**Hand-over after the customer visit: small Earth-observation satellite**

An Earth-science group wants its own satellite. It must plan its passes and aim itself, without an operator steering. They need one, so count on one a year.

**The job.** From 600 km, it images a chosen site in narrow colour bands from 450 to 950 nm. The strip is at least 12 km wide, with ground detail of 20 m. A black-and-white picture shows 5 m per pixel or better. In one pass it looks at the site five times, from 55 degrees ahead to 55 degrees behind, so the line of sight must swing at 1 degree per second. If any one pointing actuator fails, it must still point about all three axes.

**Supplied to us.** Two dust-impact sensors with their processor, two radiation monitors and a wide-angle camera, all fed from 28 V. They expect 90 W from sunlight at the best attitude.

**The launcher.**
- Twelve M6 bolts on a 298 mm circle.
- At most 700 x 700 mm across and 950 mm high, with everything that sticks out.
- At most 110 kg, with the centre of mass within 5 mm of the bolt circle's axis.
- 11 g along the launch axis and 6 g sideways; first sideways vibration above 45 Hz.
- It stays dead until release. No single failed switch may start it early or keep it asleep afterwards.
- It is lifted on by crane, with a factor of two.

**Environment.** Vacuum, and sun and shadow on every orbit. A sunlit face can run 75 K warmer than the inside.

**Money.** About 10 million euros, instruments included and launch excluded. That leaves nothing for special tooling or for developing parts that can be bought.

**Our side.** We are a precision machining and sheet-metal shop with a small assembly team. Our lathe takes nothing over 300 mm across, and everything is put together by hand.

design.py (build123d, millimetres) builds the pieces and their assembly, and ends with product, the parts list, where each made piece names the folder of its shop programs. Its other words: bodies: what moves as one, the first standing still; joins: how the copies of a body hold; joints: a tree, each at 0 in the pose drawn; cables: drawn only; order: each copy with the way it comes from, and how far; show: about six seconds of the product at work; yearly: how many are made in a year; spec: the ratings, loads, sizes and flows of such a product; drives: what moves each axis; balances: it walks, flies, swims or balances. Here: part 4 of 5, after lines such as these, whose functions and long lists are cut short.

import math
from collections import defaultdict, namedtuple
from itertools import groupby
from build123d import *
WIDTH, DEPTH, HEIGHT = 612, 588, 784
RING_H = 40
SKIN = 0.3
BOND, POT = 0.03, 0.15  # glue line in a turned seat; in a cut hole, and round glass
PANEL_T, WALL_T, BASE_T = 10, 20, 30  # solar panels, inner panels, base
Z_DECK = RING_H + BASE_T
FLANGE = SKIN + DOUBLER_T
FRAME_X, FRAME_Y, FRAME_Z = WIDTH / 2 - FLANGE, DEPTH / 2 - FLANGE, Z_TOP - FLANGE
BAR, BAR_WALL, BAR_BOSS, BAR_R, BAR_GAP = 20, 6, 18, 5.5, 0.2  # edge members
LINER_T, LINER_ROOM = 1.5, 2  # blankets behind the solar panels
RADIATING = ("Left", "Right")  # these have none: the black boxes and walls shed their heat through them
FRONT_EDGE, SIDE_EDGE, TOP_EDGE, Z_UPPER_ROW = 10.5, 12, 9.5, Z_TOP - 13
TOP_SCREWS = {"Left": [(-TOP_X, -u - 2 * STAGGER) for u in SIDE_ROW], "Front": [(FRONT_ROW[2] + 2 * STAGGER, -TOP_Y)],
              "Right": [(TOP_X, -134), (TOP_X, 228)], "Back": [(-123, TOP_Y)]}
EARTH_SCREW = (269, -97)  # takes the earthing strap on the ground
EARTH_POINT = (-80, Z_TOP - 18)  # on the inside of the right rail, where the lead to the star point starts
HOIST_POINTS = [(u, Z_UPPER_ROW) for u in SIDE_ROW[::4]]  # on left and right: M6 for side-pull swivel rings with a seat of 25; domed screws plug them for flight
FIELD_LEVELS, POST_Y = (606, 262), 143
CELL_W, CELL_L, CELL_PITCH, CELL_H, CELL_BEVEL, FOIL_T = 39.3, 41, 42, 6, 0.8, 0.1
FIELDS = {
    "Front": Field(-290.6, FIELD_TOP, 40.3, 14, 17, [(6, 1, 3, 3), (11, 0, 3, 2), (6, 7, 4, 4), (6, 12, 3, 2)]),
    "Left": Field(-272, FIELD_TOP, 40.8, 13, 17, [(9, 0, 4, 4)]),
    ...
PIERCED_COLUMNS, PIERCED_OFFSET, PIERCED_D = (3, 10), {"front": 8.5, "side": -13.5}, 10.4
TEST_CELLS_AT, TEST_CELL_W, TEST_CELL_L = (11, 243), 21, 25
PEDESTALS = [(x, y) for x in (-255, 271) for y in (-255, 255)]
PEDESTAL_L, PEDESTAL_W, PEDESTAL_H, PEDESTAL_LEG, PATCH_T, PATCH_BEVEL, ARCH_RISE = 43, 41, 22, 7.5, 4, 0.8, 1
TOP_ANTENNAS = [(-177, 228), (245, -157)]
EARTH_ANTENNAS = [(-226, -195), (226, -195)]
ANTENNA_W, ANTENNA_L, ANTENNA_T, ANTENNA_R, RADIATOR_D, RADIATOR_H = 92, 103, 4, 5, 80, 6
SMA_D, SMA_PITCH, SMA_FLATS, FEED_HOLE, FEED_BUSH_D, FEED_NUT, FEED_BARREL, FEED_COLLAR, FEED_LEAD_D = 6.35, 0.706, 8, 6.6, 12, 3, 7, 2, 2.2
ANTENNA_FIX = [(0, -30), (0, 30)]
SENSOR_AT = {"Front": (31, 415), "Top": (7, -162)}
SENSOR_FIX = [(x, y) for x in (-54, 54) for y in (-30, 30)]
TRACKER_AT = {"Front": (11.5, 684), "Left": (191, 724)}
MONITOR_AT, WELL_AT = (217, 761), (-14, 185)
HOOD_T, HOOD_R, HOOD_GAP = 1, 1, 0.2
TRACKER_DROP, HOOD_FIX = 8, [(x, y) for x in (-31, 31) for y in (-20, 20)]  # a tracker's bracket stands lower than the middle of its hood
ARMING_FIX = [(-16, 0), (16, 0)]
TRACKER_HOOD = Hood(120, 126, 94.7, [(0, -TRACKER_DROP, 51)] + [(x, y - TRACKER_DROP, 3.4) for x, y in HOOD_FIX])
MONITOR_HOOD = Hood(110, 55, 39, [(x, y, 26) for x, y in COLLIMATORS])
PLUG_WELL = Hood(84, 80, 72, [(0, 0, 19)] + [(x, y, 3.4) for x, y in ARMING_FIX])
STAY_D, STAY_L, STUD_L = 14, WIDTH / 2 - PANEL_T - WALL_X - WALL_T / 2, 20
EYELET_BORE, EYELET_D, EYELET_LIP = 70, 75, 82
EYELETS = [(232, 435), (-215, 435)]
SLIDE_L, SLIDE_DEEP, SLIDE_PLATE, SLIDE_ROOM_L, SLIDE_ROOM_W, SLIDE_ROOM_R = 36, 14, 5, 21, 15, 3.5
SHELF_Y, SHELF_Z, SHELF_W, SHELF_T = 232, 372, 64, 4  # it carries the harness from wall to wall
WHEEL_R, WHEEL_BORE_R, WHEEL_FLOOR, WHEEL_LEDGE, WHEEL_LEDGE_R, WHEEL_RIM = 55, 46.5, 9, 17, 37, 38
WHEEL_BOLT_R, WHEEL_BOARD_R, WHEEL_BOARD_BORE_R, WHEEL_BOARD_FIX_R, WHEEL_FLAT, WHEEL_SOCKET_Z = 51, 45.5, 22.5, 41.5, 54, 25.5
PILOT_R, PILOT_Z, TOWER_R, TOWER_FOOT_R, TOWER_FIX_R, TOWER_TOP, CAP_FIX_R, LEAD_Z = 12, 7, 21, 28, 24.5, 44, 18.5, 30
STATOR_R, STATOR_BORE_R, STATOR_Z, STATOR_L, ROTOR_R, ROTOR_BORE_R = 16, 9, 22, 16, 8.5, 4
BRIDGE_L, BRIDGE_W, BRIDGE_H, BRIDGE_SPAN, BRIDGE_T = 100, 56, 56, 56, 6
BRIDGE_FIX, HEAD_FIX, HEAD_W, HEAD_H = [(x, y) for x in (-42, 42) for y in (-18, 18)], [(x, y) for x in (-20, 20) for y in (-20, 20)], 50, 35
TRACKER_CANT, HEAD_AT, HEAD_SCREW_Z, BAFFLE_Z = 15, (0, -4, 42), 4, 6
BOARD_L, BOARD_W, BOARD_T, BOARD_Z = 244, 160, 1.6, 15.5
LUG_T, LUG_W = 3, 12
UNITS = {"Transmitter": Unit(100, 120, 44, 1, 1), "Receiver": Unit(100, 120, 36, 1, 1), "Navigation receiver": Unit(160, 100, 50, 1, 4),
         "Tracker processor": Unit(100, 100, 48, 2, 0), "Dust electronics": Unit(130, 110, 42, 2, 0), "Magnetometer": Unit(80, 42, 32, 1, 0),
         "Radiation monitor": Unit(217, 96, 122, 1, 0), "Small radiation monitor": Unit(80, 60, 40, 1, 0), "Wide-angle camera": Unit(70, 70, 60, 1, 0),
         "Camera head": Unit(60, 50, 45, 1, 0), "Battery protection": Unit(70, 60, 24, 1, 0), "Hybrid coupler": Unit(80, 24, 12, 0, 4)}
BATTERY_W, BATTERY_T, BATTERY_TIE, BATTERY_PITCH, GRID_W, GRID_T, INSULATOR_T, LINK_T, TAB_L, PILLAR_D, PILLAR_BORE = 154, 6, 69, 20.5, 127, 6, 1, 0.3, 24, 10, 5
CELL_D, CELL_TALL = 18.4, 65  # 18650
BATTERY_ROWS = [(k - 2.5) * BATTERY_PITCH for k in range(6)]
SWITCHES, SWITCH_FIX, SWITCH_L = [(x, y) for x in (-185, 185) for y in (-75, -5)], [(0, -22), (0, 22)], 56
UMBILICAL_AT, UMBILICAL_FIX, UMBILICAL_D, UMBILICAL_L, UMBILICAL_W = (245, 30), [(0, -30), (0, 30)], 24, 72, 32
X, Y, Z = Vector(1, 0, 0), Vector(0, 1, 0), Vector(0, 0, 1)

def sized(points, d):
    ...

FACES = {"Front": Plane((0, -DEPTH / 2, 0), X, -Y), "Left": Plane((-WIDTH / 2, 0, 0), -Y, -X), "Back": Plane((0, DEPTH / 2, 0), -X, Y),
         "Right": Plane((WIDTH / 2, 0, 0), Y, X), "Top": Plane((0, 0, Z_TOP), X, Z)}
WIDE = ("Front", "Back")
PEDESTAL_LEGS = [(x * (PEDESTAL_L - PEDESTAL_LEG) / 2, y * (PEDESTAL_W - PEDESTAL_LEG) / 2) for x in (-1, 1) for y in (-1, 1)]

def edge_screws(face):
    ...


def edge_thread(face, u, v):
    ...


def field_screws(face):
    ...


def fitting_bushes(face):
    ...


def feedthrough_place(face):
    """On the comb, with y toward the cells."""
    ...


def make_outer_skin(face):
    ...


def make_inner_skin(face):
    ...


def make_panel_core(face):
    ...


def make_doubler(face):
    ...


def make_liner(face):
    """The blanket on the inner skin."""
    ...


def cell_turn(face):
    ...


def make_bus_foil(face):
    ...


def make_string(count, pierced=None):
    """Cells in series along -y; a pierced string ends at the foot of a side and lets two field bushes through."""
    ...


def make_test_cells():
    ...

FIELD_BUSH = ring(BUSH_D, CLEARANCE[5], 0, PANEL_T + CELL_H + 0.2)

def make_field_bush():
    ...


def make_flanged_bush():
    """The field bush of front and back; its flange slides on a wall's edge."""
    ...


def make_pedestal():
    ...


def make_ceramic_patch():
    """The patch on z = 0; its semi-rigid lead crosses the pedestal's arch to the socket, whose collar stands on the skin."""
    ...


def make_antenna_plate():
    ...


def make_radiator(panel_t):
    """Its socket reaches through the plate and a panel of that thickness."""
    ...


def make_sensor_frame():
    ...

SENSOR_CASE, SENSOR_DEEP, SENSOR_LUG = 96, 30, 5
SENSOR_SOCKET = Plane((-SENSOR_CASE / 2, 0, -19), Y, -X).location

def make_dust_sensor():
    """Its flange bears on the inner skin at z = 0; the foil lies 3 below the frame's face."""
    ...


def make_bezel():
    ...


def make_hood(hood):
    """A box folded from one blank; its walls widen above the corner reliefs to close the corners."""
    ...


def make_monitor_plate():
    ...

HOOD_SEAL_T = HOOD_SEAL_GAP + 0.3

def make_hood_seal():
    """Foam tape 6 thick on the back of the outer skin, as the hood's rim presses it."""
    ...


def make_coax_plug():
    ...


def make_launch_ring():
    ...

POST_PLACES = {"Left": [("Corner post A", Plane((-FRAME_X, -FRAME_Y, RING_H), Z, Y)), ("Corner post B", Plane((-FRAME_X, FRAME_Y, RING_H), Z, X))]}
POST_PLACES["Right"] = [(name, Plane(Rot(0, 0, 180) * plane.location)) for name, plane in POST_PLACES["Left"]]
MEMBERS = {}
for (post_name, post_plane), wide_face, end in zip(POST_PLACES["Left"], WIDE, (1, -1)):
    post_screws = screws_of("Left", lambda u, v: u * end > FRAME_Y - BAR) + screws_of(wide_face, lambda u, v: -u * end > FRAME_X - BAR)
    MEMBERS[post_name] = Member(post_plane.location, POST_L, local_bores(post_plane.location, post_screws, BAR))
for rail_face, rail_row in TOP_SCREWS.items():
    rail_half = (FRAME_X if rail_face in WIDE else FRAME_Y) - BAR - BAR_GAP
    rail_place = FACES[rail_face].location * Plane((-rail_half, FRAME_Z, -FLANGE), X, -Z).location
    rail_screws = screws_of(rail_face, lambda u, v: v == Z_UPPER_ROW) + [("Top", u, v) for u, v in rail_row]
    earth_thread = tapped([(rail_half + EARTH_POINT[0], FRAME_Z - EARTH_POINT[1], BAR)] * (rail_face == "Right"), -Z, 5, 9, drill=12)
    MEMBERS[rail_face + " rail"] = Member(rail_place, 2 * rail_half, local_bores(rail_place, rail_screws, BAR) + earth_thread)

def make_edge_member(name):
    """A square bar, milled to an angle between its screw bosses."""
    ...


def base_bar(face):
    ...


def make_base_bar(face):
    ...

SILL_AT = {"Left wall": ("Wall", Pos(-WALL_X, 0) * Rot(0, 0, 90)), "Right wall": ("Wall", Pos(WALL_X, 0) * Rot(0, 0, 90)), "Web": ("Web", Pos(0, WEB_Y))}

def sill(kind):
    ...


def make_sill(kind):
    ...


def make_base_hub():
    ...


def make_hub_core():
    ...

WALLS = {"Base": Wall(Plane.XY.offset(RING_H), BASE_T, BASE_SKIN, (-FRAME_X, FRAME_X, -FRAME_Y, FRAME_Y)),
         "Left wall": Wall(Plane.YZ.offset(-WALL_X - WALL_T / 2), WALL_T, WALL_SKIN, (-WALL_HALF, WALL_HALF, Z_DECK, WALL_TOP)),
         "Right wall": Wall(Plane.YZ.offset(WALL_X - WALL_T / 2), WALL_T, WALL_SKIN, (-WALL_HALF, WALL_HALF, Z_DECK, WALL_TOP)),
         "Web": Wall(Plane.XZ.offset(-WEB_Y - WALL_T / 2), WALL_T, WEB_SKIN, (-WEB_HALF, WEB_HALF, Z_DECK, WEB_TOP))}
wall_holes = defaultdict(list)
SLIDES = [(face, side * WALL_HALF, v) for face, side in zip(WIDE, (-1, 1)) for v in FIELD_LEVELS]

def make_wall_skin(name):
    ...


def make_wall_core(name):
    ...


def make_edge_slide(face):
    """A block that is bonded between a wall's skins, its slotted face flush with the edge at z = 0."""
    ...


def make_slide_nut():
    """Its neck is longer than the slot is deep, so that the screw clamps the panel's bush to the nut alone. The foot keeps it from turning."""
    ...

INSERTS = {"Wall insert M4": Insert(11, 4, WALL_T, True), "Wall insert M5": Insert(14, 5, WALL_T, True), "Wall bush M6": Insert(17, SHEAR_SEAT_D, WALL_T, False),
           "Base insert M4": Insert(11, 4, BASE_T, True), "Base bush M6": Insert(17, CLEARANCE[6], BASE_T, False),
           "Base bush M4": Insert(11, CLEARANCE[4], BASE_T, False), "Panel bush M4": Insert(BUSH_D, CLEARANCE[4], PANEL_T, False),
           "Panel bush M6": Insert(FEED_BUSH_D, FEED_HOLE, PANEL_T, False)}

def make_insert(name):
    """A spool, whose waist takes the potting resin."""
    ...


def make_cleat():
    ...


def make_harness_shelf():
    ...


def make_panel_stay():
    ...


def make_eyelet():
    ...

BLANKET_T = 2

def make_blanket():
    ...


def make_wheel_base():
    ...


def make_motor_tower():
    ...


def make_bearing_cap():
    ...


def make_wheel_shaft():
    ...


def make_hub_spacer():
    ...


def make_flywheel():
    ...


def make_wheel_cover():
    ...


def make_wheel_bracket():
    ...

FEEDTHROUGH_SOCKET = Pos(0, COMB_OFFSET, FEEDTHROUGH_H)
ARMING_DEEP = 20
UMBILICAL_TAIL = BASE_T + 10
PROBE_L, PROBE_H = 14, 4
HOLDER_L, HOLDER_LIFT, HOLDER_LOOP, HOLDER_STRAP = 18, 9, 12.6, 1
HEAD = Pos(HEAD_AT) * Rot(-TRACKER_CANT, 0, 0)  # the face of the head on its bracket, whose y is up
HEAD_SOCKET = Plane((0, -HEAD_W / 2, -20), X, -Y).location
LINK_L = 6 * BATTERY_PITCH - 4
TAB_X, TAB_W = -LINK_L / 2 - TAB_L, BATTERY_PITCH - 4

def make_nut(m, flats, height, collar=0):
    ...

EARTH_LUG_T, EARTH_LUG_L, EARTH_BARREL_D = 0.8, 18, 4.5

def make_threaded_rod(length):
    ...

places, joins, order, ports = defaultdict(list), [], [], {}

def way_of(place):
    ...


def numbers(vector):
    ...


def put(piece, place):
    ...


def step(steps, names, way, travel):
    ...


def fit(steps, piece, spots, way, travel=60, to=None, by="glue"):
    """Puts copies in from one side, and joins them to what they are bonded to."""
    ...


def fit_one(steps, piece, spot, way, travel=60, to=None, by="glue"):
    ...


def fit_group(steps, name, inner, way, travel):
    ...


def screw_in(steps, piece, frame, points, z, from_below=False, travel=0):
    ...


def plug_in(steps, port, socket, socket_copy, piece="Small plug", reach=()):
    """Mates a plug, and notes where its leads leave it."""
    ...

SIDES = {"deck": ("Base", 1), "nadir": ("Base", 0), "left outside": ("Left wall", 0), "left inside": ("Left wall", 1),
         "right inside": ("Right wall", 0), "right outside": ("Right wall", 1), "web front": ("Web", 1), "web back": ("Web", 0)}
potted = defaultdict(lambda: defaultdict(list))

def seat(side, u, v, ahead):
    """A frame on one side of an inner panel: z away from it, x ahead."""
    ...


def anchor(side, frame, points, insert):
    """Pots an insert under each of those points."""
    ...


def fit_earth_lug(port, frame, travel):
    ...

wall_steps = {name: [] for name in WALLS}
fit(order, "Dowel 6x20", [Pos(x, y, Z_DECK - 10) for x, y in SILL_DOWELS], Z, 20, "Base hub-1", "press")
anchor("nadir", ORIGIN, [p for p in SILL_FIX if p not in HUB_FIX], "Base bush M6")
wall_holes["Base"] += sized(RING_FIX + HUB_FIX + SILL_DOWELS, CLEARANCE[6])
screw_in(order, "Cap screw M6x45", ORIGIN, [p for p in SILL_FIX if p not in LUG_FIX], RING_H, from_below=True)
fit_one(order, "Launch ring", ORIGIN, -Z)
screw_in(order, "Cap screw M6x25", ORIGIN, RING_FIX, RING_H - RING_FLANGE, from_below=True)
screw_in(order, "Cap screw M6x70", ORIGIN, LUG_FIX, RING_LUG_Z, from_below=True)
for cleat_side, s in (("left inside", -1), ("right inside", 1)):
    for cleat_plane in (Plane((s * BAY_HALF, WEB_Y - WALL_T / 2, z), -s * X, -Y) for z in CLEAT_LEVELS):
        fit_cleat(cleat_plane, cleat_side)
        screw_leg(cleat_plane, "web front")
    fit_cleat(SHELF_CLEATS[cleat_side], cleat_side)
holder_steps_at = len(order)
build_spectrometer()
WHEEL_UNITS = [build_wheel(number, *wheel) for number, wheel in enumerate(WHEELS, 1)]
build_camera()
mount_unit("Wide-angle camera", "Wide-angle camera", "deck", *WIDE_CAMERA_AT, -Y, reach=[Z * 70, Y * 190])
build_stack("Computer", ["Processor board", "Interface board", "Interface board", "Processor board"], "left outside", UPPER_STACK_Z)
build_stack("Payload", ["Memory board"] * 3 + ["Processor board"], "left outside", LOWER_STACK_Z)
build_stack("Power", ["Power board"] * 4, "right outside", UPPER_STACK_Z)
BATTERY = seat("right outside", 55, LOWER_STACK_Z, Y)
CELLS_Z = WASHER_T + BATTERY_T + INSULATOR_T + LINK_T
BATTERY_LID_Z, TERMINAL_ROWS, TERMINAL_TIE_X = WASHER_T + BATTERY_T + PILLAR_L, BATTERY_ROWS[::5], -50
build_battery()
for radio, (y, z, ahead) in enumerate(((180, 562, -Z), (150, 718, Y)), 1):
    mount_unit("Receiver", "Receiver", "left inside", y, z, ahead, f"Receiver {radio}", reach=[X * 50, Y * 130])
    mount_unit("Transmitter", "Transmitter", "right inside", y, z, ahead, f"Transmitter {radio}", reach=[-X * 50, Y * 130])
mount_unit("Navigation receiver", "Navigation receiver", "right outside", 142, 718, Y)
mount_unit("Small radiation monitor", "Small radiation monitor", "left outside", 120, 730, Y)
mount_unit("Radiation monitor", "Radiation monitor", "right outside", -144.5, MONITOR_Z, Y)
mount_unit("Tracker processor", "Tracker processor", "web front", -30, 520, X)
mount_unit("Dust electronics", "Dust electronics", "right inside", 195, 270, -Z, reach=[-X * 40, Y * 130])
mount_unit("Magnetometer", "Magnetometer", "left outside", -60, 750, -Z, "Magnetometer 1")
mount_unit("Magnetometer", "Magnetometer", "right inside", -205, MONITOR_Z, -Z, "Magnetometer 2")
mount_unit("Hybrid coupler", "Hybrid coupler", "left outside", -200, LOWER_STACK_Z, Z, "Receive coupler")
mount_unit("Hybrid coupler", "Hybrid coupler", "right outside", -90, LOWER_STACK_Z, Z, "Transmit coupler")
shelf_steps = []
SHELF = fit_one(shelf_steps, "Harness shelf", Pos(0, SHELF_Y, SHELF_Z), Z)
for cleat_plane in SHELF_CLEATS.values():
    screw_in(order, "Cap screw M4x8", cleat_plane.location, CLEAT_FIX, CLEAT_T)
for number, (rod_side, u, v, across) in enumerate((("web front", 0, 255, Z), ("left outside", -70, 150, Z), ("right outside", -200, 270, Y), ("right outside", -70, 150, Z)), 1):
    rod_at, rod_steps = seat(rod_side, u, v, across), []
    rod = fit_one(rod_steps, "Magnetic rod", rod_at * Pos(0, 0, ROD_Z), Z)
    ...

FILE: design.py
for number, (tracker_side, (u, v), ahead) in enumerate((("web front", TRACKER_AT["Front"], X), ("left outside", (-TRACKER_AT["Left"][0], TRACKER_AT["Left"][1]), -Y)), 1):
    tracker_at, tracker_steps = seat(tracker_side, u, v - TRACKER_DROP, ahead), []
    outward, head_at = way_of(tracker_at), tracker_at * HEAD
    tracker_bracket = fit_one(tracker_steps, "Tracker bracket", tracker_at, outward)
    tracker_head = fit_one(tracker_steps, "Tracker head", head_at, -way_of(head_at), 75)
    screw_in(tracker_steps, "Cap screw M3x10", head_at, HEAD_FIX, HEAD_SCREW_Z, travel=30)
    fit_group(order, f"Tracker {number}", tracker_steps, outward, 100)
    anchor(tracker_side, tracker_at, BRIDGE_FIX, "Wall insert M5")
    screw_in(order, "Cap screw M5x16", tracker_at, BRIDGE_FIX, BRIDGE_T)
    plug_in(order, f"Tracker head {number}", head_at * HEAD_SOCKET, tracker_head, reach=[outward * 150])
    fit_one(order, "Tracker hood", tracker_at * Pos(0, TRACKER_DROP, BRIDGE_H), outward, 60)
    screw_in(order, "Cap screw M3x6", tracker_at, HOOD_FIX, BRIDGE_H + HOOD_T)
    fit_one(order, "Tracker baffle", head_at * Pos(0, 0, BAFFLE_Z), way_of(head_at), 110, tracker_bracket)

for number, switch_xy in enumerate(SWITCHES, 1):
    switch_at = seat("nadir", *switch_xy, X)
    fit_one(order, "Separation switch", switch_at, -Z, 20)
    anchor("nadir", switch_at, SWITCH_FIX, "Base insert M4")
    anchor("nadir", switch_at, [(0, 0)], "Base bush M4")
    screw_in(order, "Cap screw M4x12", switch_at, SWITCH_FIX, LUG_T)
    ports[f"Separation switch {number}"] = [Pos(*switch_xy, RING_H)]

umbilical_at = seat("nadir", *UMBILICAL_AT, X)
fit_one(order, "Umbilical socket", umbilical_at, -Z, 50)
anchor("nadir", umbilical_at, UMBILICAL_FIX, "Base insert M4")
screw_in(order, "Cap screw M4x12", umbilical_at, UMBILICAL_FIX, LUG_T, travel=30)
wall_holes["Base"].append((*UMBILICAL_AT, UMBILICAL_D + 1))
ports["Umbilical"] = [Pos(*UMBILICAL_AT, RING_H + UMBILICAL_TAIL)]

for number, antenna_xy in enumerate(EARTH_ANTENNAS, 1):
    antenna_at = seat("nadir", *antenna_xy, X)
    antenna_plate = fit_one(order, "Antenna plate", antenna_at, -Z, 20)
    anchor("nadir", antenna_at, ANTENNA_FIX, "Base bush M4")
    anchor("nadir", antenna_at, [(0, 0)], "Base bush M6")
    screw_in(order, "Cap screw M4x35", antenna_at, ANTENNA_FIX, -BASE_T, from_below=True)
    earth_radiator, feed_at = fit_one(order, "Earth radiator", antenna_at * Pos(0, 0, ANTENNA_T), -Z, 50, antenna_plate), Pos(*antenna_xy, Z_DECK)
    fit_one(order, "Socket nut", feed_at, Z, 12)
    plug_in(order, f"Earth antenna {number}", feed_at, earth_radiator, "Coax plug")

for stay_side in ("left outside", "right outside"):
    stays = [seat(stay_side, u, v, Z) for u in (-POST_Y, POST_Y) for v in FIELD_LEVELS]
    fit(order, "Stay stud", [stay * Pos(0, 0, STUD_L / 2) for stay in stays], way_of(stays[0]), STUD_L)
    fit(order, "Panel stay", stays, way_of(stays[0]), STUD_L)
    for stay in stays:
        anchor(stay_side, stay, [(0, 0)], "Wall insert M5")


# ---- The inner sandwiches: skins bonded to the core, inserts potted through them
# Filler and tape close the open edges of all cores, and are left out
def build_wall(name):
    wall, steps = WALLS[name], wall_steps[name]
    at, out = wall.plane.location, wall.plane.z_dir
    lower = fit_one(steps, name + " skin", at, out)
    filling = [fit_one(steps, name + " core", at * Pos(0, 0, wall.skin), out, 40)]
    if name == "Base":
        for face, turn in (("Front", 0), ("Front", 180), ("Left", 0), ("Left", 180)):
            filling.append(fit_one(steps, "Long base bar" if face in WIDE else "Short base bar", Rot(0, 0, turn) * base_bar(face).place, Z, 40))
        filling += [fit_one(steps, piece, at * Pos(0, 0, wall.skin), Z, 40) for piece in ("Base hub", "Hub core")]
    else:
        kind, place = SILL_AT[name]
        filling.append(fit_one(steps, kind + " sill", place * sill(kind).place, out, 40))
    for face, u, v in SLIDES * name.endswith("wall"):
        mouth, slide = at * Plane((u, v, wall.t / 2), Y, X * math.copysign(1, u)).location, []
        filling.append(fit_one(slide, face + " edge slide", mouth, way_of(mouth)))
        fit_one(slide, "Slide nut", mouth, -way_of(mouth), SLIDE_DEEP + 2)
        fit_group(steps, f"{name} slide {len(filling) - 2}", slide, out, 40)
    upper = fit_one(steps, name + " skin", at * Pos(0, 0, wall.t - wall.skin), out, 40)
    joins.extend([skin, part, "glue"] for skin in (lower, upper) for part in filling)
    for insert, points in potted[name].items():
        fit(steps, insert, [at * Pos(u, v) for u, v in points], out, 40, filling[0])
        wall_holes[name] += sized(points, INSERTS[insert].d + 2 * POT)
    if name.endswith("wall"):
        fit(steps, "Harness eyelet", [at * Pos(u, v) for u, v in EYELETS], out, 30, filling[0])
        wall_holes[name] += sized(EYELETS, EYELET_D + 2 * POT)
    return lower, upper


WALL_SKINS = {name: build_wall(name) for name in WALLS}
for number, (probe_side, u, v) in enumerate((("left outside", -245, 545), ("left inside", 255, 300), ("web front", 85, 385)), 1):
    probe_at = seat(probe_side, u, v, Z)
    fit_one(order, "Temperature sensor", probe_at, way_of(probe_at), 10, WALL_SKINS[SIDES[probe_side][0]][SIDES[probe_side][1]])
    ports[f"Temperature sensor {number}"] = [probe_at * Plane((PROBE_L / 2, 0, PROBE_H / 2), z_dir=X).location]


# ---- The solar panels, each with its edge members and fittings
def strings_of(face):
    """The piece and place of each unbroken run of cells in a column."""
    f = FIELDS[face]
    for column in range(f.columns):
        laid = [not any(c <= column < c + n and r <= row < r + m for c, r, n, m in f.gaps) for row in range(f.rows)]
        row = 0
        for present, run in groupby(laid):
            count = len(list(run))
            pierced = "" if face == "Top" or column not in PIERCED_COLUMNS else " front" if face in WIDE else " side"
            if present:
                yield f"String of {count}{pierced}", Pos(f.u + (column + 0.5) * f.pitch, f.v - row * CELL_PITCH, FOIL_T)
            row += count

def add_top_fittings(steps, at, core, doubler):
    """Returns the sockets on the inside, and the arming socket's place and name."""
    sockets, inward = [], Rot(180, 0, 0)
    fit_one(steps, "Clinch nut M4", at * Pos(*EARTH_SCREW, -FLANGE) * inward, -Z, 20, doubler, "press")
    screw_in(steps, "Button screw M4x8", at, [EARTH_SCREW], 0)
    fit(steps, "Panel bush M6", [at * Pos(*xy, -PANEL_T) for xy in TOP_ANTENNAS], Z, 20, core)
    for number, xy in enumerate(PEDESTALS, 1):
        pedestal, feed = fit_one(steps, "Antenna pedestal", at * Pos(*xy), Z, 20), at * Pos(*xy, -FLANGE) * inward
        screw_in(steps, "Countersunk screw M3x10", at * Pos(*xy), PEDESTAL_LEGS, -FLANGE, from_below=True)
        sockets.append((f"Navigation antenna {number}", feed, fit_one(steps, "Ceramic patch", at * Pos(*xy, PEDESTAL_H), Z, 40, pedestal), "Coax plug"))
        fit_one(steps, "Socket nut", feed, -Z, 12)
    for number, xy in enumerate(TOP_ANTENNAS, 1):
        plate, feed = fit_one(steps, "Antenna plate", at * Pos(*xy), Z, 20), at * Pos(*xy, -PANEL_T) * inward
        screw_in(steps, "Cap screw M4x14", at * Pos(*xy), ANTENNA_FIX, -PANEL_T, from_below=True)
        sockets.append((f"Top antenna {number}", feed, fit_one(steps, "Radiator", at * Pos(*xy, ANTENNA_T), Z, 30, plate), "Coax plug"))
        fit_one(steps, "Socket nut", feed, -Z, 12)
    well = at * Pos(*WELL_AT, -SKIN - HOOD_GAP - PLUG_WELL.depth)
    fit_one(steps, "Plug well", well, -Z, 20, core)
    socket = fit_one(steps, "Arming socket", well, -Z, 20)
    screw_in(steps, "Cap screw M3x6", well, ARMING_FIX, HOOD_T)
    return sockets + [("Arming socket", well * Pos(0, 0, -ARMING_DEEP) * inward, socket, "Arming lead plug")], (well, socket)


def cell_frame(face):
    return FACES[face].location * cell_turn(face)


def build_panel(face):
    at, out, steps, arming = FACES[face].location, FACES[face].z_dir, [], None
    skin = fit_one(steps, face + " outer skin", at * Pos(0, 0, -SKIN), out)
    doubler = fit_one(steps, "Top doubler" if face == "Top" else "Wide doubler" if face in WIDE else "Side doubler", at * Pos(0, 0, -FLANGE), -out, 20, skin)
    core = fit_one(steps, face + " core", at * Pos(0, 0, SKIN - PANEL_T), -out, 20, skin)
    inner = fit_one(steps, face + " inner skin", at * Pos(0, 0, -PANEL_T), -out, 20, core)
    for piece, points in (("Flanged field bush" if face in WIDE else "Field bush", field_screws(face)), ("Panel bush M4", fitting_bushes(face))):
        if points:
            fit(steps, piece, [at * Pos(u, v, -PANEL_T) for u, v in points], -out, 20, core)
    if face not in RADIATING:
        fit_one(steps, face + " liner", at * Pos(0, 0, -PANEL_T - LINER_T), -out, 20, inner)
    socket_at = at * feedthrough_place(face) * Pos(0, 0, -PANEL_T) * Rot(0, 180, 0)
    feedthrough = fit_one(steps, "Feedthrough", socket_at, -out, 20, inner)
    foil = fit_one(steps, face + " bus foil", cell_frame(face), out, 20, skin)
    joins.append([feedthrough, foil, "solder"])
    strings = step(steps, [put(piece, cell_frame(face) * spot) for piece, spot in strings_of(face)], out, 20)
    joins.extend([string, foil, "glue"] for string in strings)
    sockets = [(face + " panel", socket_at * FEEDTHROUGH_SOCKET, feedthrough, "Small plug")]
    if face in SENSOR_AT:
        sensor_at = at * Pos(*SENSOR_AT[face])
        fit_one(steps, "Sensor frame", sensor_at, out, 20)
        sensor = fit_one(steps, "Dust sensor", sensor_at * Pos(0, 0, -PANEL_T), -out, 30)
        screw_in(steps, "Cap screw M4x20", sensor_at, SENSOR_FIX, -PANEL_T - SENSOR_LUG, from_below=True)
        sockets.append((face + " dust sensor", sensor_at * Pos(0, 0, -PANEL_T) * SENSOR_SOCKET, sensor, "Small plug"))
    if face in TRACKER_AT:
        fit_one(steps, "Hood seal", at * Pos(*TRACKER_AT[face], -SKIN - HOOD_SEAL_T), -out, 20, skin)
    if face == "Front":
        fit_one(steps, "Test cells", at * Pos(*TEST_CELLS_AT), out, 20, skin)
        floor = at * Pos(*MONITOR_AT, -SKIN - HOOD_GAP - MONITOR_HOOD.depth)
        hood = fit_one(steps, "Monitor hood", floor, -out, 20, core)
        fit_one(steps, "Monitor plate", floor * Pos(0, 0, HOOD_T), out, 45, hood)
    if face == "Left":
        fit_one(steps, "Bezel", at * Pos(*TRACKER_AT[face]), out, 20, skin)
    screws = edge_screws(face)
    if face == "Top":
        more, arming = add_top_fittings(steps, at, core, doubler)
        sockets, screws = sockets + more, TOP_SCREWS["Left"] + TOP_SCREWS["Right"]
    else:
        for piece, spot in [(face + " rail", MEMBERS[face + " rail"].place)] + [(name, plane.location) for name, plane in POST_PLACES.get(face, [])]:
            fit_one(steps, piece, spot, -out, 30)
        own = [(u, v) for u, v in screws if v == Z_UPPER_ROW or face in POST_PLACES and abs(u) > FRAME_Y - BAR]
        screw_in(steps, "Button screw M5x12", at, [p for p in own if edge_thread(face, *p) == 5], 0)
        if face not in WIDE:
            screw_in(steps, "Button screw M6x16", at, HOIST_POINTS, 0)
        screws = [p for p in screws if p not in own]
    for socket in sockets * (face in WIDE):
        plug_in(steps, *socket)
    fit_group(order, face + " panel", steps, out, 150)
    screw_in(order, "Button screw M5x12", at, screws, 0)
    if face != "Top":
        screw_in(order, "Button screw M5x25", at, field_screws(face), FIELD_BUSH[-1][1] - PANEL_T)
    if face == "Right":
        boss = at * Plane((*EARTH_POINT, -FLANGE - BAR), -Y, -Z).location
        fit_earth_lug("Frame earth", boss, 10)
        screw_in(order, "Cap screw M5x8", boss, [(0, 0)], EARTH_LUG_T)
    if face in WIDE:
        screw_in(order, "Button screw M5x12", FACES["Top"].location, TOP_SCREWS[face], 0)
    for socket in sockets * (face not in WIDE):
        plug_in(order, *socket, reach=[Y * (math.copysign(DEPTH / 2 + 30, socket[1].position.Y) - socket[1].position.Y)])
    return arming


# The plugs of left, right and top are mated through the open front and back. These two close last, and are plugged in at the ends of their service loops.
WELL, ARMING_SOCKET = {face: build_panel(face) for face in ("Left", "Right", "Top", "Front", "Back")}["Top"]
fit_one(order, "Blanket", Pos(0, 0, RING_H - BLANKET_T), -Z, 50, WALL_SKINS["Base"][0])
fit_one(order, "Arming plug", WELL, Z, 90, ARMING_SOCKET, "press")

# ================================================================ Harness
# Each lead: from a plug and its outlet, to a plug and its outlet, its kind, and the corners of its way.
# A strap joins the plugs of two like boards at the pins that go to their loads: a lead on either plug is then served by both boards.
ROUTES = [
    (("Frame earth", 0), ("Power earth", 0), "earth", [(280, -80, 730), (279, -123, 690)]),
    (("Computer 2", 0), ("Computer 3", 0), "strap", [(-205, 192, 585), (-235, 192, 585)]),
    (("Computer 1", 2), ("Computer 4", 2), "strap", [(-175, 216, 569), (-250, 216, 569)]),
    (("Computer 1", 5), ("Computer 4", 5), "strap", [(-175, 192, 525), (-265, 192, 525)]),
    (("Power 3", 9), ("Power 4", 9), "strap", [(235, 192, 585), (265, 192, 585)]),
    (("Computer 1", 4), ("Computer 2", 4), "data", [(-174, 188, 554), (-204, 188, 554)]),
    (("Computer 4", 4), ("Computer 3", 4), "data", [(-264, 188, 554), (-234, 188, 554)]),
    (("Payload 3", 4), ("Payload 4", 4), "data", [(-235, 192, 345), (-265, 192, 345)]),
    (("Payload 2", 1), ("Payload 4", 1), "data", [(-201, 208, 365), (-261, 208, 365)]),
    (("Payload 1", 2), ("Payload 4", 2), "data", [(-175, 208, 361), (-265, 208, 361)]),
    (("Power 1", 4), ("Power 2", 4), "power", [(175, 192, 525), (205, 192, 525)]),
    (("Power 2", 2), ("Power 3", 2), "power", [(205, 196, 509), (235, 196, 509)]),
    (("Power 3", 4), ("Power 4", 4), "power", [(235, 192, 525), (265, 192, 525)]),
    (("Computer 1", 3), ("Payload 4", 7), "data", [(-164, 212, 561), (-164, 212, 301), (-254, 212, 301)]),
    (("Computer 4", 3), ("Power 4", 3), "data",
     [(-254, 216, 565), (-164, 216, 565), (-164, 216, 425), (-126, 216, 425), (-126, 216, 385), (118, 216, 385), (118, 216, 425), (156, 216, 425),
      (156, 216, 505), (261, 216, 505)]),
    (("Battery", 1), ("Arming socket", 1), "power",
     [(250, 168, 349), (156, 168, 349), (156, 248, 349), (156, 248, 429), (118, 248, 429), (118, 248, 654), (118, 188, 654), (-4, 188, 654)]),
    (("Arming socket", 0), ("Power 1", 0), "power", [(-21, 188, 646), (122, 188, 646), (122, 108, 646), (122, 108, 441), (122, 228, 441), (160, 228, 441), (160, 228, 501)]),
    (("Front panel", 1), ("Power 1", 2), "power",
     [(269, -160, 565), (269, -160, 640), (269, -258, 640), (269, -258, 609), (164, -258, 609), (164, -208, 609), (164, -208, 654), (164, 212, 654),
      (164, 212, 509)]),
    (("Back panel", 0), ("Power 2", 3), "power",
     [(225, 190, 709), (225, 190, 635), (225, 268, 635), (225, 268, 666), (160, 268, 666), (160, 228, 666), (160, 228, 521), (190, 228, 521)]),
    (("Left panel", 0), ("Power 3", 0), "power",
     [(-200, -253, 525), (-200, -192, 525), (-164, -192, 525), (-164, -192, 429), (-126, -192, 429), (-126, -152, 429), (118, -152, 429), (118, -192, 429), (156, -192, 429), (156, 188, 429),
      (156, 188, 494), (234, 188, 494)]),
    (("Right panel", 1), ("Power 3", 1), "power", [(160, -204, 541), (160, -204, 429), (160, 216, 429), (160, 216, 489), (235, 216, 489)]),
    (("Top panel", 0), ("Power 4", 2), "power", [(240, 205, 654), (160, 216, 654), (160, 216, 509), (250, 216, 509)]),
    (("Separation switch 1", 0), ("Power 1", 1), "power",
     [(-185, -75, 101), (-156, -75, 101), (-156, 216, 101), (-156, 216, 421), (-118, 216, 421), (-118, 216, 381), (126, 216, 381), (126, 216, 421),
      (164, 216, 421), (164, 216, 501)]),
    (("Separation switch 4", 0), ("Power 1", 3), "power", [(185, -5, 109), (156, -5, 109), (156, 228, 109), (156, 228, 509), (186, 228, 509)]),
    (("Separation switch 2", 0), ("Power 2", 0), "power",
     [(-185, -5, 109), (-156, -5, 109), (-156, 212, 109), (-156, 212, 429), (-118, 212, 429), (-118, 212, 389), (126, 212, 389), (126, 212, 429),
      (164, 212, 429), (164, 212, 489), (209, 212, 489)]),
    (("Separation switch 3", 0), ("Power 2", 1), "power", [(185, -75, 101), (156, -75, 101), (156, 232, 101), (156, 232, 501), (201, 232, 501)]),
    (("Umbilical", 0), ("Power 4", 1), "power", [(239, 28, 125), (164, 28, 125), (164, 208, 125), (164, 208, 505), (269, 208, 505)]),
    (("Power 1", 5), ("Computer 1", 0), "power",
     [(160, 236, 549), (160, 236, 429), (122, 236, 429), (122, 236, 389), (-122, 236, 389), (-122, 236, 429), (-160, 236, 429), (-160, 236, 589)]),
    (("Power 1", 7), ("Computer 2", 3), "power",
     [(164, 232, 569), (164, 232, 429), (126, 232, 429), (126, 232, 389), (-118, 232, 389), (-118, 232, 429), (-156, 232, 429), (-156, 232, 549),
      (-201, 232, 549)]),
    (("Power 1", 9), ("Transmitter 1", 1), "power", [(186, 236, 585), (156, 236, 585), (156, 236, 445), (118, 236, 445), (118, 176, 445)]),
    (("Power 1", 8), ("Receiver 1", 0), "power", [(164, 236, 581), (164, 236, 421), (126, 236, 421), (126, 236, 381), (-118, 236, 381), (-118, 236, 441), (-118, 176, 441)]),
    (("Power 2", 6), ("Computer 4", 1), "power",
     [(205, 208, 561), (160, 208, 561), (160, 208, 441), (122, 208, 441), (122, 208, 381), (-122, 208, 381), (-122, 208, 421), (-160, 208, 421),
      (-160, 208, 581), (-265, 208, 581)]),
    (("Power 2", 5), ("Computer 3", 3), "power",
     [(205, 212, 545), (160, 212, 545), (160, 212, 445), (122, 212, 445), (122, 212, 385), (-122, 212, 385), (-122, 212, 425), (-160, 212, 425),
      (-160, 212, 565), (-235, 212, 565)]),
    (("Power 2", 7), ("Transmitter 2", 0), "power",
     [(190, 252, 565), (160, 252, 565), (160, 252, 445), (122, 252, 445), (122, 252, 670), (82, 252, 670), (82, 252, 723), (116, 252, 723)]),
    (("Power 2", 8), ("Receiver 2", 0), "power",
     [(205, 216, 569), (160, 216, 569), (160, 256, 569), (160, 256, 449), (122, 256, 449), (122, 256, 389), (-122, 256, 389), (-122, 256, 629),
      (-122, 216, 629), (-122, 216, 674), (-122, 276, 674), (-122, 276, 714)]),
    (("Power 3", 6), ("Payload 4", 0), "power",
     [(220, 248, 561), (160, 248, 561), (160, 248, 441), (122, 248, 441), (122, 248, 381), (-122, 248, 381), (-122, 248, 421), (-220, 248, 421),
      (-220, 248, 381), (-250, 248, 381)]),
    (("Power 3", 5), ("Spectrometer", 1), "power",
     [(234, 196, 554), (156, 196, 554), (156, 196, 405), (156, 236, 405), (118, 236, 405), (118, 136, 405), (118, 136, 305), (65, 136, 305)]),
    (("Power 4", 8), ("Navigation receiver", 0), "power",
     [(254, 232, 589), (164, 232, 589), (164, 232, 674), (164, 272, 674), (194, 272, 674), (194, 272, 713), (166, 272, 713)]),
    (("Power 4", 7), ("Tracker processor", 0), "power",
     [(261, 232, 581), (156, 232, 581), (156, 232, 646), (156, -208, 646), (156, -208, 421), (118, -208, 421), (118, -208, 481), (118, -168, 481)]),
    (("Computer 1", 9), ("Transmitter 1", 0), "data",
     [(-164, 228, 489), (-164, 228, 429), (-126, 228, 429), (-126, 228, 389), (118, 228, 389), (118, 228, 429), (118, 188, 429)]),
    (("Computer 1", 7), ("Receiver 1", 1), "data", [(-160, 216, 509), (-160, 216, 429), (-122, 216, 429), (-122, 176, 429)]),
    (("Computer 1", 6), ("Tracker processor", 1), "data",
     [(-164, 232, 521), (-164, 232, 646), (-164, -208, 646), (-164, -208, 421), (-126, -208, 421), (-126, -148, 421), (98, -148, 421), (98, -148, 501)]),
    (("Computer 4", 8), ("Transmitter 2", 1), "data",
     [(-254, 252, 501), (-164, 252, 501), (-164, 252, 441), (-126, 252, 441), (-126, 252, 381), (118, 252, 381), (118, 252, 666), (78, 252, 666),
      (78, 252, 713), (116, 252, 713)]),
    (("Computer 4", 7), ("Receiver 2", 1), "data",
     [(-250, 252, 505), (-160, 252, 505), (-160, 252, 445), (-122, 252, 445), (-122, 252, 690), (-82, 252, 690), (-82, 252, 723), (-116, 252, 723)]),
    (("Computer 4", 9), ("Navigation receiver", 1), "data",
     [(-261, 256, 501), (-156, 256, 501), (-156, 256, 441), (-118, 256, 441), (-118, 256, 381), (126, 256, 381), (126, 256, 421), (164, 256, 421),
      (164, 256, 601), (164, 196, 601), (164, 196, 646), (164, 236, 646), (164, 236, 686), (164, 276, 686), (194, 276, 686), (194, 276, 723),
      (166, 276, 723)]),
    (("Computer 2", 1), ("Wheel 1", 0), "data",
     [(-201, 208, 585), (-156, 208, 585), (-156, 208, 650), (-156, -212, 650), (-156, -212, 425), (-118, -212, 425), (-118, -212, 205), (-118, -152, 205),
      (25, -152, 205)]),
    (("Computer 2", 2), ("Wheel 2", 0), "data",
     [(-201, 212, 569), (-156, 212, 569), (-156, 212, 654), (-156, -208, 654), (-156, -208, 429), (-118, -208, 429), (-118, -208, 209), (-118, -148, 209),
      (-17, -148, 209)]),
    (("Computer 2", 6), ("Magnetometer 1", 0), "data",
     [(-194, 236, 525), (-164, 236, 525), (-164, 236, 650), (-164, -24, 650), (-194, -24, 650), (-194, -55, 650), (-166, -55, 650)]),
    (("Computer 2", 5), ("Rod 1", 0), "probe",
     [(-205, 196, 529), (-160, 196, 529), (-160, 196, 654), (-160, -204, 654), (-160, -204, 429), (-122, -204, 429), (-122, -204, 269), (0, -204, 269)]),
    (("Computer 2", 7), ("Rod 2", 0), "probe", [(-205, 196, 509), (-160, 196, 509), (-160, 196, 209), (-160, -70, 209), (-188, -70, 209), (-188, -70, 150)]),
    (("Computer 2", 8), ("Temperature sensor 1", 0), "probe", [(-201, 196, 501), (-156, 196, 501), (-156, 196, 646), (-156, -244, 646)]),
    (("Computer 3", 2), ("Wheel 3", 0), "data", [(-231, 208, 565), (-156, 208, 565), (-156, 208, 205), (-156, 178, 205), (-276, 178, 205), (-276, 138, 205)]),
    (("Computer 3", 1), ("Wheel 4", 0), "data",
     [(-220, 228, 581), (-160, 228, 581), (-160, 228, 441), (-122, 228, 441), (-122, 228, 381), (122, 228, 381), (122, 228, 421), (160, 228, 421),
      (160, 228, 200), (265, 228, 200), (265, 191, 200)]),
    (("Computer 3", 9), ("Magnetometer 2", 0), "data",
     [(-234, 188, 494), (-160, 188, 494), (-160, 188, 646), (-160, -212, 646), (-160, -212, 461), (-122, -212, 461), (-122, -212, 601), (-122, -152, 601),
      (122, -152, 601), (122, -200, 601)]),
    (("Computer 3", 8), ("Rod 3", 0), "probe",
     [(-231, 248, 505), (-156, 248, 505), (-156, 248, 445), (-118, 248, 445), (-118, 248, 385), (126, 248, 385), (126, 248, 425), (164, 248, 425),
      (164, -172, 425), (164, -172, 270), (188, -172, 270), (188, -200, 270)]),
    (("Computer 3", 7), ("Rod 4", 0), "probe",
     [(-220, 232, 505), (-160, 232, 505), (-160, 232, 425), (-122, 232, 425), (-122, 232, 385), (122, 232, 385), (122, 232, 405), (160, 232, 405),
      (160, 232, 105), (160, -70, 105), (188, -70, 105), (188, -70, 150)]),
    (("Computer 3", 6), ("Temperature sensor 2", 0), "probe", [(-224, 248, 509), (-164, 248, 509), (-164, 248, 429), (-126, 248, 429), (-126, 248, 389), (-126, 268, 389)]),
    (("Power 4", 6), ("Temperature sensor 3", 0), "probe",
     [(265, 192, 565), (160, 192, 565), (160, 192, 425), (160, -188, 425), (122, -188, 425), (122, -148, 425), (82, -148, 425)]),
    (("Payload 1", 1), ("Spectrometer", 0), "data", [(-171, 208, 365), (-171, 208, 425), (-118, 208, 425), (-118, 208, 385), (46, 208, 385), (46, 168, 385), (46, 168, 305)]),
    (("Payload 1", 7), ("Dust electronics", 1), "data",
     [(-164, 232, 301), (-164, 232, 421), (-126, 232, 421), (-126, 232, 381), (118, 232, 381), (118, 112, 381), (118, 112, 121), (118, 212, 121)]),
    (("Payload 2", 0), ("Camera", 0), "data",
     [(-209, 212, 381), (-209, 212, 421), (-126, 212, 421), (-126, 212, 381), (38, 212, 381), (38, 172, 381), (38, 172, 333), (38, 205, 333)]),
    (("Payload 2", 6), ("Wide-angle camera", 1), "data",
     [(-209, 208, 309), (-164, 208, 309), (-164, 208, 429), (-126, 208, 429), (-126, 208, 389), (118, 208, 389), (118, 108, 389), (118, 108, 85),
      (85, 108, 85)]),
    (("Payload 3", 1), ("Radiation monitor", 0), "data",
     [(-224, 216, 365), (-164, 216, 365), (-164, 216, 425), (-164, 256, 425), (-126, 256, 425), (-126, 256, 385), (118, 256, 385), (118, 256, 425),
      (156, 256, 425), (156, 256, 650), (156, 56, 650), (156, 56, 710)]),
    (("Payload 3", 6), ("Small radiation monitor", 1), "data", [(-220, 216, 309), (-160, 216, 309), (-160, 256, 309), (-160, 256, 714)]),
    (("Tracker processor", 2), ("Tracker head 1", 1), "data", [(102, -164, 549), (102, -164, 587), (17, -183, 587)]),
    (("Tracker processor", 3), ("Tracker head 2", 1), "data",
     [(106, -144, 561), (106, -144, 601), (-118, -144, 601), (-118, -204, 601), (-118, -204, 461), (-156, -204, 461), (-156, -204, 601), (-202, -196, 601)]),
    (("Front dust sensor", 0), ("Dust electronics", 3), "data",
     [(-88, -265, 410), (-88, -180, 410), (-88, -180, 310), (-88, -250, 310), (-88, -250, 341), (-122, -250, 341), (-122, -152, 341), (-122, -152, 421),
      (122, -152, 421), (122, -192, 421), (160, -192, 421), (160, 208, 421), (122, 208, 421), (122, 108, 421), (122, 108, 121), (122, 148, 121)]),
    (("Top dust sensor", 1), ("Dust electronics", 2), "data",
     [(-118, -176, 794), (-118, -176, 762), (-86, -176, 762), (-86, -144, 762), (-86, -144, 605), (118, -144, 605), (118, -204, 605), (118, -204, 425), (156, -204, 425),
      (156, 236, 425), (118, 236, 425), (118, 116, 425), (118, 116, 125), (118, 176, 125)]),
    (("Navigation receiver coax", 0), ("Navigation antenna 1", 0), "coax",
     [(221, 112, 718), (221, 112, 646), (164, 112, 646), (164, -204, 646), (164, -204, 421), (126, -204, 421), (126, -144, 421), (-118, -144, 421),
      (-118, -144, 441), (-118, -224, 441), (-156, -224, 441), (-156, -264, 441), (-156, -264, 766), (-246, -264, 766)]),
    (("Navigation receiver coax", 3), ("Navigation antenna 2", 0), "coax",
     [(224, 172, 718), (224, 172, 654), (164, 172, 654), (164, 172, 589), (164, 252, 589), (164, 252, 429), (126, 252, 429), (126, 252, 389),
      (-118, 252, 389), (-118, 252, 449), (-156, 252, 449), (-156, 252, 774), (-246, 252, 774)]),
    (("Navigation receiver coax", 1), ("Navigation antenna 3", 0), "coax",
     [(221, 132, 718), (221, 132, 654), (156, 132, 654), (156, -272, 654), (156, -272, 794), (156, -255, 794), (271, -255, 794)]),
    (("Navigation receiver coax", 2), ("Navigation antenna 4", 0), "coax", [(261, 156, 730), (261, 256, 730)]),
    (("Receiver 1 coax", 0), ("Receive coupler coax", 1), "coax",
     [(-75, 180, 562), (-75, 248, 562), (-122, 248, 562), (-122, 248, 441), (-160, 248, 441), (-160, 248, 201), (-160, -172, 201), (-160, -172, 320),
      (-183, -172, 320), (-183, -200, 320)]),
    (("Receiver 2 coax", 0), ("Receive coupler coax", 2), "coax",
     [(-75, 150, 718), (-75, 256, 718), (-126, 256, 718), (-126, 256, 445), (-164, 256, 445), (-164, 256, 205), (-164, -164, 205), (-164, -164, 340),
      (-183, -164, 340), (-183, -200, 340)]),
    (("Receive coupler coax", 0), ("Earth antenna 1", 0), "coax",
     [(-183, -200, 300), (-183, -224, 300), (-164, -224, 300), (-164, -224, 125), (-164, -204, 125), (-224, -204, 125)]),
    (("Receive coupler coax", 3), ("Top antenna 1", 0), "coax",
     [(-183, -200, 360), (-183, -172, 360), (-164, -172, 360), (-164, -172, 654), (-164, 248, 654), (-164, 248, 754), (-164, 228, 754)]),
    (("Transmitter 1 coax", 0), ("Transmit coupler coax", 2), "coax",
     [(66, 180, 562), (66, 212, 562), (66, 212, 509), (126, 212, 509), (126, 212, 449), (164, 212, 449), (164, 192, 449), (164, 192, 429),
      (164, -68, 429), (164, -68, 340), (183, -68, 340), (183, -90, 340)]),
    (("Transmitter 2 coax", 0), ("Transmit coupler coax", 1), "coax",
     [(67, 150, 718), (67, 150, 646), (118, 150, 646), (118, 112, 646), (118, 112, 421), (118, 212, 421), (156, 212, 421), (156, -48, 421),
      (156, -48, 320), (183, -48, 320), (183, -90, 320)]),
    (("Transmit coupler coax", 0), ("Earth antenna 2", 0), "coax",
     [(183, -90, 300), (183, -68, 300), (164, -68, 300), (164, -68, 189), (164, -188, 189), (164, -188, 129), (224, -188, 129)]),
    (("Transmit coupler coax", 3), ("Top antenna 2", 0), "coax",
     [(183, -90, 360), (183, -108, 360), (160, -108, 360), (160, -108, 405), (160, -208, 405), (160, -208, 650), (160, -268, 650), (160, -268, 790),
      (160, -188, 790), (245, -188, 790), (245, -157, 790)]),
]

LEADS = {"power": (4, "#b3261e plastic"), "data": (4, "white plastic"), "strap": (4, "#3f8f4f plastic"), "coax": (2.2, "#c8a165 plastic"), "probe": (2.5, "#2f5fa8 plastic"),
         "earth": (3, "#b8c22e plastic")}


def lead_point(frame, point, way):
    return ["bus", numbers((frame * Pos(*point)).position), numbers(Plane(frame).from_local_coords(way) - frame.position)]


def route_line(route):
    (start, i), (end, j), _, corners = route
    return [ports[start][i].position, *map(Vector, corners), ports[end][j].position]


def loom(route):
    """Straight runs between the corners, each corner rounded to 3.5 diameters."""
    (start, i), (end, j), kind, _ = route
    (d, finish), line = LEADS[kind], route_line(route)
    ways = [way_of(ports[start][i])] + [(b - a).normalized() for a, b in zip(line[1:-2], line[2:-1])] + [-way_of(ports[end][j])]
    points = [(line[0], ways[0])]
    for corner, before, after in zip(line[1:-1], ways, ways[1:]):
        points += [(corner - before * 3.5 * d, before), (corner + after * 3.5 * d, after)]
    return {"d": d, "finish": finish, "through": [["bus", numbers(p), numbers(w)] for p, w in points + [(line[-1], ways[-1])]]}


cables = [loom(route) for route in ROUTES]
BOARD_TOP = WHEEL_LEDGE + BOARD_T

MOTOR_PADS, SUPPLY_PADS = (-35, 0), (33, 0)
for wheel_at, _, _ in WHEEL_UNITS:
    motor_lead = [((-STATOR_R, 0, LEAD_Z), -X), ((MOTOR_PADS[0] + 9, 0, LEAD_Z), -X), ((*MOTOR_PADS, LEAD_Z - 9), -Z), ((*MOTOR_PADS, BOARD_TOP), -Z)]
    supply_lead = [((WHEEL_FLAT - 7, 0, WHEEL_SOCKET_Z), -X), ((SUPPLY_PADS[0] + WHEEL_SOCKET_Z - BOARD_TOP, 0, WHEEL_SOCKET_Z), -X), ((*SUPPLY_PADS, BOARD_TOP), -Z)]
    cables += [{"d": d, "finish": "white plastic", "through": [lead_point(wheel_at, *p) for p in lead]} for d, lead in ((2.5, motor_lead), (2, supply_lead))]
TAB_Z, GUARD = CELLS_Z + CELL_TALL + LINK_T / 2, UNITS["Battery protection"]
OVER_LID_Z = BATTERY_LID_Z + BATTERY_T + HOLDER_LIFT
LID_BEND = (OVER_LID_Z - TAB_Z) / 2


def battery_lead(x, y, z, onward, d, finish):
    """From a strip, round the edges of insulator and lid, and onward to the protection module."""
    way = [((x, y, z), -X), ((TAB_X, y, z), -X), ((TAB_X - LID_BEND, y, z + LID_BEND), Z), ((TAB_X - LID_BEND, y, TAB_Z + LID_BEND), Z), ((TAB_X, y, OVER_LID_Z), X), *onward]
    return {"d": d, "finish": finish, "through": [lead_point(BATTERY, *p) for p, before in zip(way, [[None]] + way) if p[0] != before[0]]}


for row_y, colour in zip(TERMINAL_ROWS, ("black plastic", "#b3261e plastic")):
    flank = math.copysign(GUARD.w / 2, row_y)
    cables.append(battery_lead(TAB_X, row_y, TAB_Z, [((-abs(row_y - flank), row_y, OVER_LID_Z), X), ((0, flank, OVER_LID_Z), -Y * math.copysign(1, row_y))], 2.5, colour))
for k, link_y in enumerate(y + BATTERY_PITCH / 2 for y in BATTERY_ROWS[:5]):  # balancing
    cables.append(battery_lead(-LINK_L / 2, link_y, CELLS_Z + (CELL_TALL - 0.5 if k % 2 else 0.5), [((-GUARD.l / 2, 0.4 * link_y, OVER_LID_Z), X)], 1, "white plastic"))

# The leads run in bundles along the inner panels and the shelf, tied to a bonded holder about every 100.
# Short leads hang from plug to plug, and those of the front and back panels begin with a service loop.
# Each holder: its place on that side, and the way of its bundle.
HOLDERS = {
    "left outside": [(-235, 650, Y), (-155, 650, Y), (-150, 205, Y), (-115, 650, Y), (-65, 105, Y), (-40, 205, Y), (-5, 650, Y), (15, 650, Y), (30, 105, Y), (70, 105, Y),
                     (70, 205, Y), (125, 650, Y), (135, 205, Y), (180, 105, Y), (185, 205, Y), (200, 650, Y), (-268, 450, Z), (-268, 570, Z), (-268, 730, Z), (-228, 180, Z),
                     (-208, 480, Z), (-208, 590, Z), (-188, 475, Z), (-168, 230, Z), (-168, 280, Z), (-168, 380, Z), (-168, 490, Z), (-168, 560, Z), (192, 280, Z), (192, 390, Z),
                     (192, 465, Z), (192, 515, Z), (192, 575, Z), (192, 615, Z), (212, 135, Z), (212, 245, Z), (212, 325, Z), (212, 380, Z), (212, 495, Z), (212, 550, Z),
                     (212, 595, Z), (232, 375, Z), (232, 490, Z), (232, 540, Z), (232, 570, Z), (252, 220, Z), (252, 330, Z), (252, 390, Z), (252, 480, Z), (252, 550, Z),
                     (252, 660, Z), (252, 745, Z)],
    "left inside": [(-235, 345, Y), (-190, 205, Y), (-175, 345, Y), (-208, 275, Z), (-208, 380, Z), (-208, 490, Z), (-208, 570, Z), (212, 645, Z), (252, 500, Z), (252, 635, Z),
                    (252, 660, Z), (252, 705, Z)],
    "right inside": [(-190, 485, Y), (-170, 425, Y), (140, 125, Y), (140, 385, Y), (165, 425, Y), (170, 445, Y), (180, 405, Y), (215, 650, Y), (-208, 520, Z), (112, 185, Z),
                     (112, 235, Z), (112, 345, Z), (112, 500, Z), (112, 630, Z), (132, 350, Z), (212, 500, Z), (252, 500, Z), (252, 635, Z)],
    "right outside": [(-240, 605, Y), (-225, 650, Y), (-165, 185, Y), (-160, 405, Y), (-160, 425, Y), (-130, 185, Y), (-105, 650, Y), (-60, 105, Y), (-60, 650, Y), (-40, 425, Y),
                      (5, 105, Y), (45, 125, Y), (50, 425, Y), (50, 650, Y), (100, 105, Y), (115, 125, Y), (170, 425, Y), (175, 345, Y), (210, 105, Y), (220, 345, Y),
                      (-268, 725, Z), (-208, 490, Z), (-208, 625, Z), (-168, 325, Z), (-68, 230, Z), (-48, 335, Z), (52, 670, Z), (172, 640, Z), (192, 485, Z),
                      (192, 545, Z), (212, 140, Z), (212, 240, Z), (212, 385, Z), (212, 535, Z), (212, 640, Z), (232, 210, Z), (232, 270, Z), (232, 380, Z), (232, 530, Z),
                      (232, 605, Z), (232, 635, Z), (232, 655, Z), (252, 385, Z), (252, 485, Z), (252, 510, Z), (252, 550, Z), (252, 580, Z), (252, 640, Z)],
    "web front": [(-105, 425, X), (-85, 205, X), (-85, 425, X), (-75, 605, X), (-45, 605, X), (-20, 425, X), (90, 425, X), (90, 605, X), (-82, 715, Z)],
    "shelf": [(-97, 252, X), (-97, 212, X), (-97, 232, X), (-75, 252, X), (-70, 212, X), (-65, 232, X), (30, 212, X), (35, 252, X), (45, 232, X), (97, 212, X),
              (97, 232, X), (97, 252, X)],
}
holder_steps = []
for side_name, holders in HOLDERS.items():
    on_shelf = side_name == "shelf"
    spots = [Plane((u, v, SHELF_Z + SHELF_T), way, Z).location if on_shelf else seat(side_name, u, v, way) for u, v, way in holders]
    holder_names = [put("Cable holder", spot) for spot in spots]
    (shelf_steps if on_shelf else holder_steps).append({"put": holder_names, "from": numbers(way_of(spots[0])), "travel": 20})
    joins.extend([holder, SHELF if on_shelf else WALL_SKINS[SIDES[side_name][0]][SIDES[side_name][1]], "glue"] for holder in holder_names)
order[holder_steps_at:holder_steps_at] = holder_steps


def copies(piece, shape):
    return [place * shape for place in places[piece]]


if __name__ == "__main__":
    assembly = Compound(children=[
        *copies("Front outer skin", make_outer_skin("Front")),  # Front outer skin
        *copies("Front core", make_panel_core("Front")),  # Front core
        *copies("Front inner skin", make_inner_skin("Front")),  # Front inner skin
        *copies("Front liner", make_liner("Front")),  # Front liner
        *copies("Front bus foil", make_bus_foil("Front")),  # Front bus foil
        *copies("Left outer skin", make_outer_skin("Left")),  # Left outer skin
        *copies("Left core", make_panel_core("Left")),  # Left core
        *copies("Left inner skin", make_inner_skin("Left")),  # Left inner skin
        *copies("Left bus foil", make_bus_foil("Left")),  # Left bus foil
        *copies("Back outer skin", make_outer_skin("Back")),  # Back outer skin
        *copies("Back core", make_panel_core("Back")),  # Back core
        *copies("Back inner skin", make_inner_skin("Back")),  # Back inner skin
        *copies("Back liner", make_liner("Back")),  # Back liner
        *copies("Back bus foil", make_bus_foil("Back")),  # Back bus foil
        *copies("Right outer skin", make_outer_skin("Right")),  # Right outer skin
        *copies("Right core", make_panel_core("Right")),  # Right core
        *copies("Right inner skin", make_inner_skin("Right")),  # Right inner skin
        *copies("Right bus foil", make_bus_foil("Right")),  # Right bus foil
        *copies("Top outer skin", make_outer_skin("Top")),  # Top outer skin
        *copies("Top core", make_panel_core("Top")),  # Top core
        *copies("Top inner skin", make_inner_skin("Top")),  # Top inner skin
        *copies("Top liner", make_liner("Top")),  # Top liner
        *copies("Top bus foil", make_bus_foil("Top")),  # Top bus foil
        *copies("Wide doubler", make_doubler("Front")),  # Wide doubler
        *copies("Side doubler", make_doubler("Left")),  # Side doubler
        *copies("Top doubler", make_doubler("Top")),  # Top doubler
        *copies("String of 1", make_string(1)),  # String of 1
        *copies("String of 2", make_string(2)),  # String of 2
        *copies("String of 3", make_string(3)),  # String of 3
        *copies("String of 4", make_string(4)),  # String of 4
        *copies("String of 5", make_string(5)),  # String of 5
        *copies("String of 6", make_string(6)),  # String of 6
        *copies("String of 7", make_string(7)),  # String of 7
        *copies("String of 8", make_string(8)),  # String of 8
        *copies("String of 10", make_string(10)),  # String of 10
        *copies("String of 13", make_string(13)),  # String of 13
        *copies("String of 14", make_string(14)),  # String of 14
        *copies("String of 15", make_string(15)),  # String of 15
        *copies("String of 17", make_string(17)),  # String of 17
        *copies("String of 17 front", make_string(17, "front")),  # String of 17 front
        *copies("String of 17 side", make_string(17, "side")),  # String of 17 side
        *copies("String of 13 side", make_string(13, "side")),  # String of 13 side
        *copies("Test cells", make_test_cells()),  # Test cells
        *copies("Field bush", make_field_bush()),  # Field bush
        *copies("Flanged field bush", make_flanged_bush()),  # Flanged field bush
        *copies("Antenna pedestal", make_pedestal()),  # Antenna pedestal
        *copies("Ceramic patch", make_ceramic_patch()),  # Ceramic patch
        *copies("Antenna plate", make_antenna_plate()),  # Antenna plate
        *copies("Radiator", make_radiator(PANEL_T)),  # Radiator
        *copies("Earth radiator", make_radiator(BASE_T)),  # Earth radiator
        *copies("Socket nut", make_nut(SMA_D, SMA_FLATS, FEED_NUT)),  # Socket nut
        *copies("Coax plug", make_coax_plug()),  # Coax plug
        *copies("Sensor frame", make_sensor_frame()),  # Sensor frame
        *copies("Dust sensor", make_dust_sensor()),  # Dust sensor
        *copies("Bezel", make_bezel()),  # Bezel
        *copies("Tracker hood", make_hood(TRACKER_HOOD)),  # Tracker hood
        *copies("Monitor hood", make_hood(MONITOR_HOOD)),  # Monitor hood
        *copies("Monitor plate", make_monitor_plate()),  # Monitor plate
        *copies("Plug well", make_hood(PLUG_WELL)),  # Plug well
        *copies("Hood seal", make_hood_seal()),  # Hood seal
        *copies("Launch ring", make_launch_ring()),  # Launch ring
        *copies("Corner post A", make_edge_member("Corner post A")),  # Corner post A
        *copies("Corner post B", make_edge_member("Corner post B")),  # Corner post B
        *copies("Left rail", make_edge_member("Left rail")),  # Left rail
        *copies("Front rail", make_edge_member("Front rail")),  # Front rail
        *copies("Right rail", make_edge_member("Right rail")),  # Right rail
        *copies("Back rail", make_edge_member("Back rail")),  # Back rail
        *copies("Long base bar", make_base_bar("Front")),  # Long base bar
        *copies("Short base bar", make_base_bar("Left")),  # Short base bar
        *copies("Base hub", make_base_hub()),  # Base hub
        *copies("Hub core", make_hub_core()),  # Hub core
        *copies("Wall sill", make_sill("Wall")),  # Wall sill
        *copies("Web sill", make_sill("Web")),  # Web sill
        *copies("Base skin", make_wall_skin("Base")),  # Base skin
        *copies("Base core", make_wall_core("Base")),  # Base core
        *copies("Left wall skin", make_wall_skin("Left wall")),  # Left wall skin
        *copies("Left wall core", make_wall_core("Left wall")),  # Left wall core
        *copies("Right wall skin", make_wall_skin("Right wall")),  # Right wall skin
        *copies("Right wall core", make_wall_core("Right wall")),  # Right wall core
        *copies("Web skin", make_wall_skin("Web")),  # Web skin
        *copies("Web core", make_wall_core("Web")),  # Web core
        *copies("Wall insert M4", make_insert("Wall insert M4")),  # Wall insert M4
        *copies("Wall insert M5", make_insert("Wall insert M5")),  # Wall insert M5
        *copies("Wall bush M6", make_insert("Wall bush M6")),  # Wall bush M6
        *copies("Base insert M4", make_insert("Base insert M4")),  # Base insert M4
        *copies("Base bush M4", make_insert("Base bush M4")),  # Base bush M4
        *copies("Base bush M6", make_insert("Base bush M6")),  # Base bush M6
        *copies("Panel bush M4", make_insert("Panel bush M4")),  # Panel bush M4
        *copies("Panel bush M6", make_insert("Panel bush M6")),  # Panel bush M6
        *copies("Cleat", make_cleat()),  # Cleat
        *copies("Front edge slide", make_edge_slide("Front")),  # Front edge slide
        *copies("Back edge slide", make_edge_slide("Back")),  # Back edge slide
        *copies("Slide nut", make_slide_nut()),  # Slide nut
        *copies("Panel stay", make_panel_stay()),  # Panel stay
        *copies("Stay stud", make_threaded_rod(STUD_L)),  # Stay stud
        *copies("Harness eyelet", make_eyelet()),  # Harness eyelet
        *copies("Harness shelf", make_harness_shelf()),  # Harness shelf
        *copies("Blanket", make_blanket()),  # Blanket
        *copies("Wheel bracket", make_wheel_bracket()),  # Wheel bracket
        *copies("Wheel base", make_wheel_base()),  # Wheel base
        *copies("Motor tower", make_motor_tower()),  # Motor tower
        *copies("Bearing cap", make_bearing_cap()),  # Bearing cap
        *copies("Wheel shaft", make_wheel_shaft()),  # Wheel shaft
        *copies("Hub spacer", make_hub_spacer()),  # Hub spacer
        *copies("Flywheel", make_flywheel()),  # Flywheel
        *copies("Wheel cover", make_wheel_cover()),  # Wheel cover
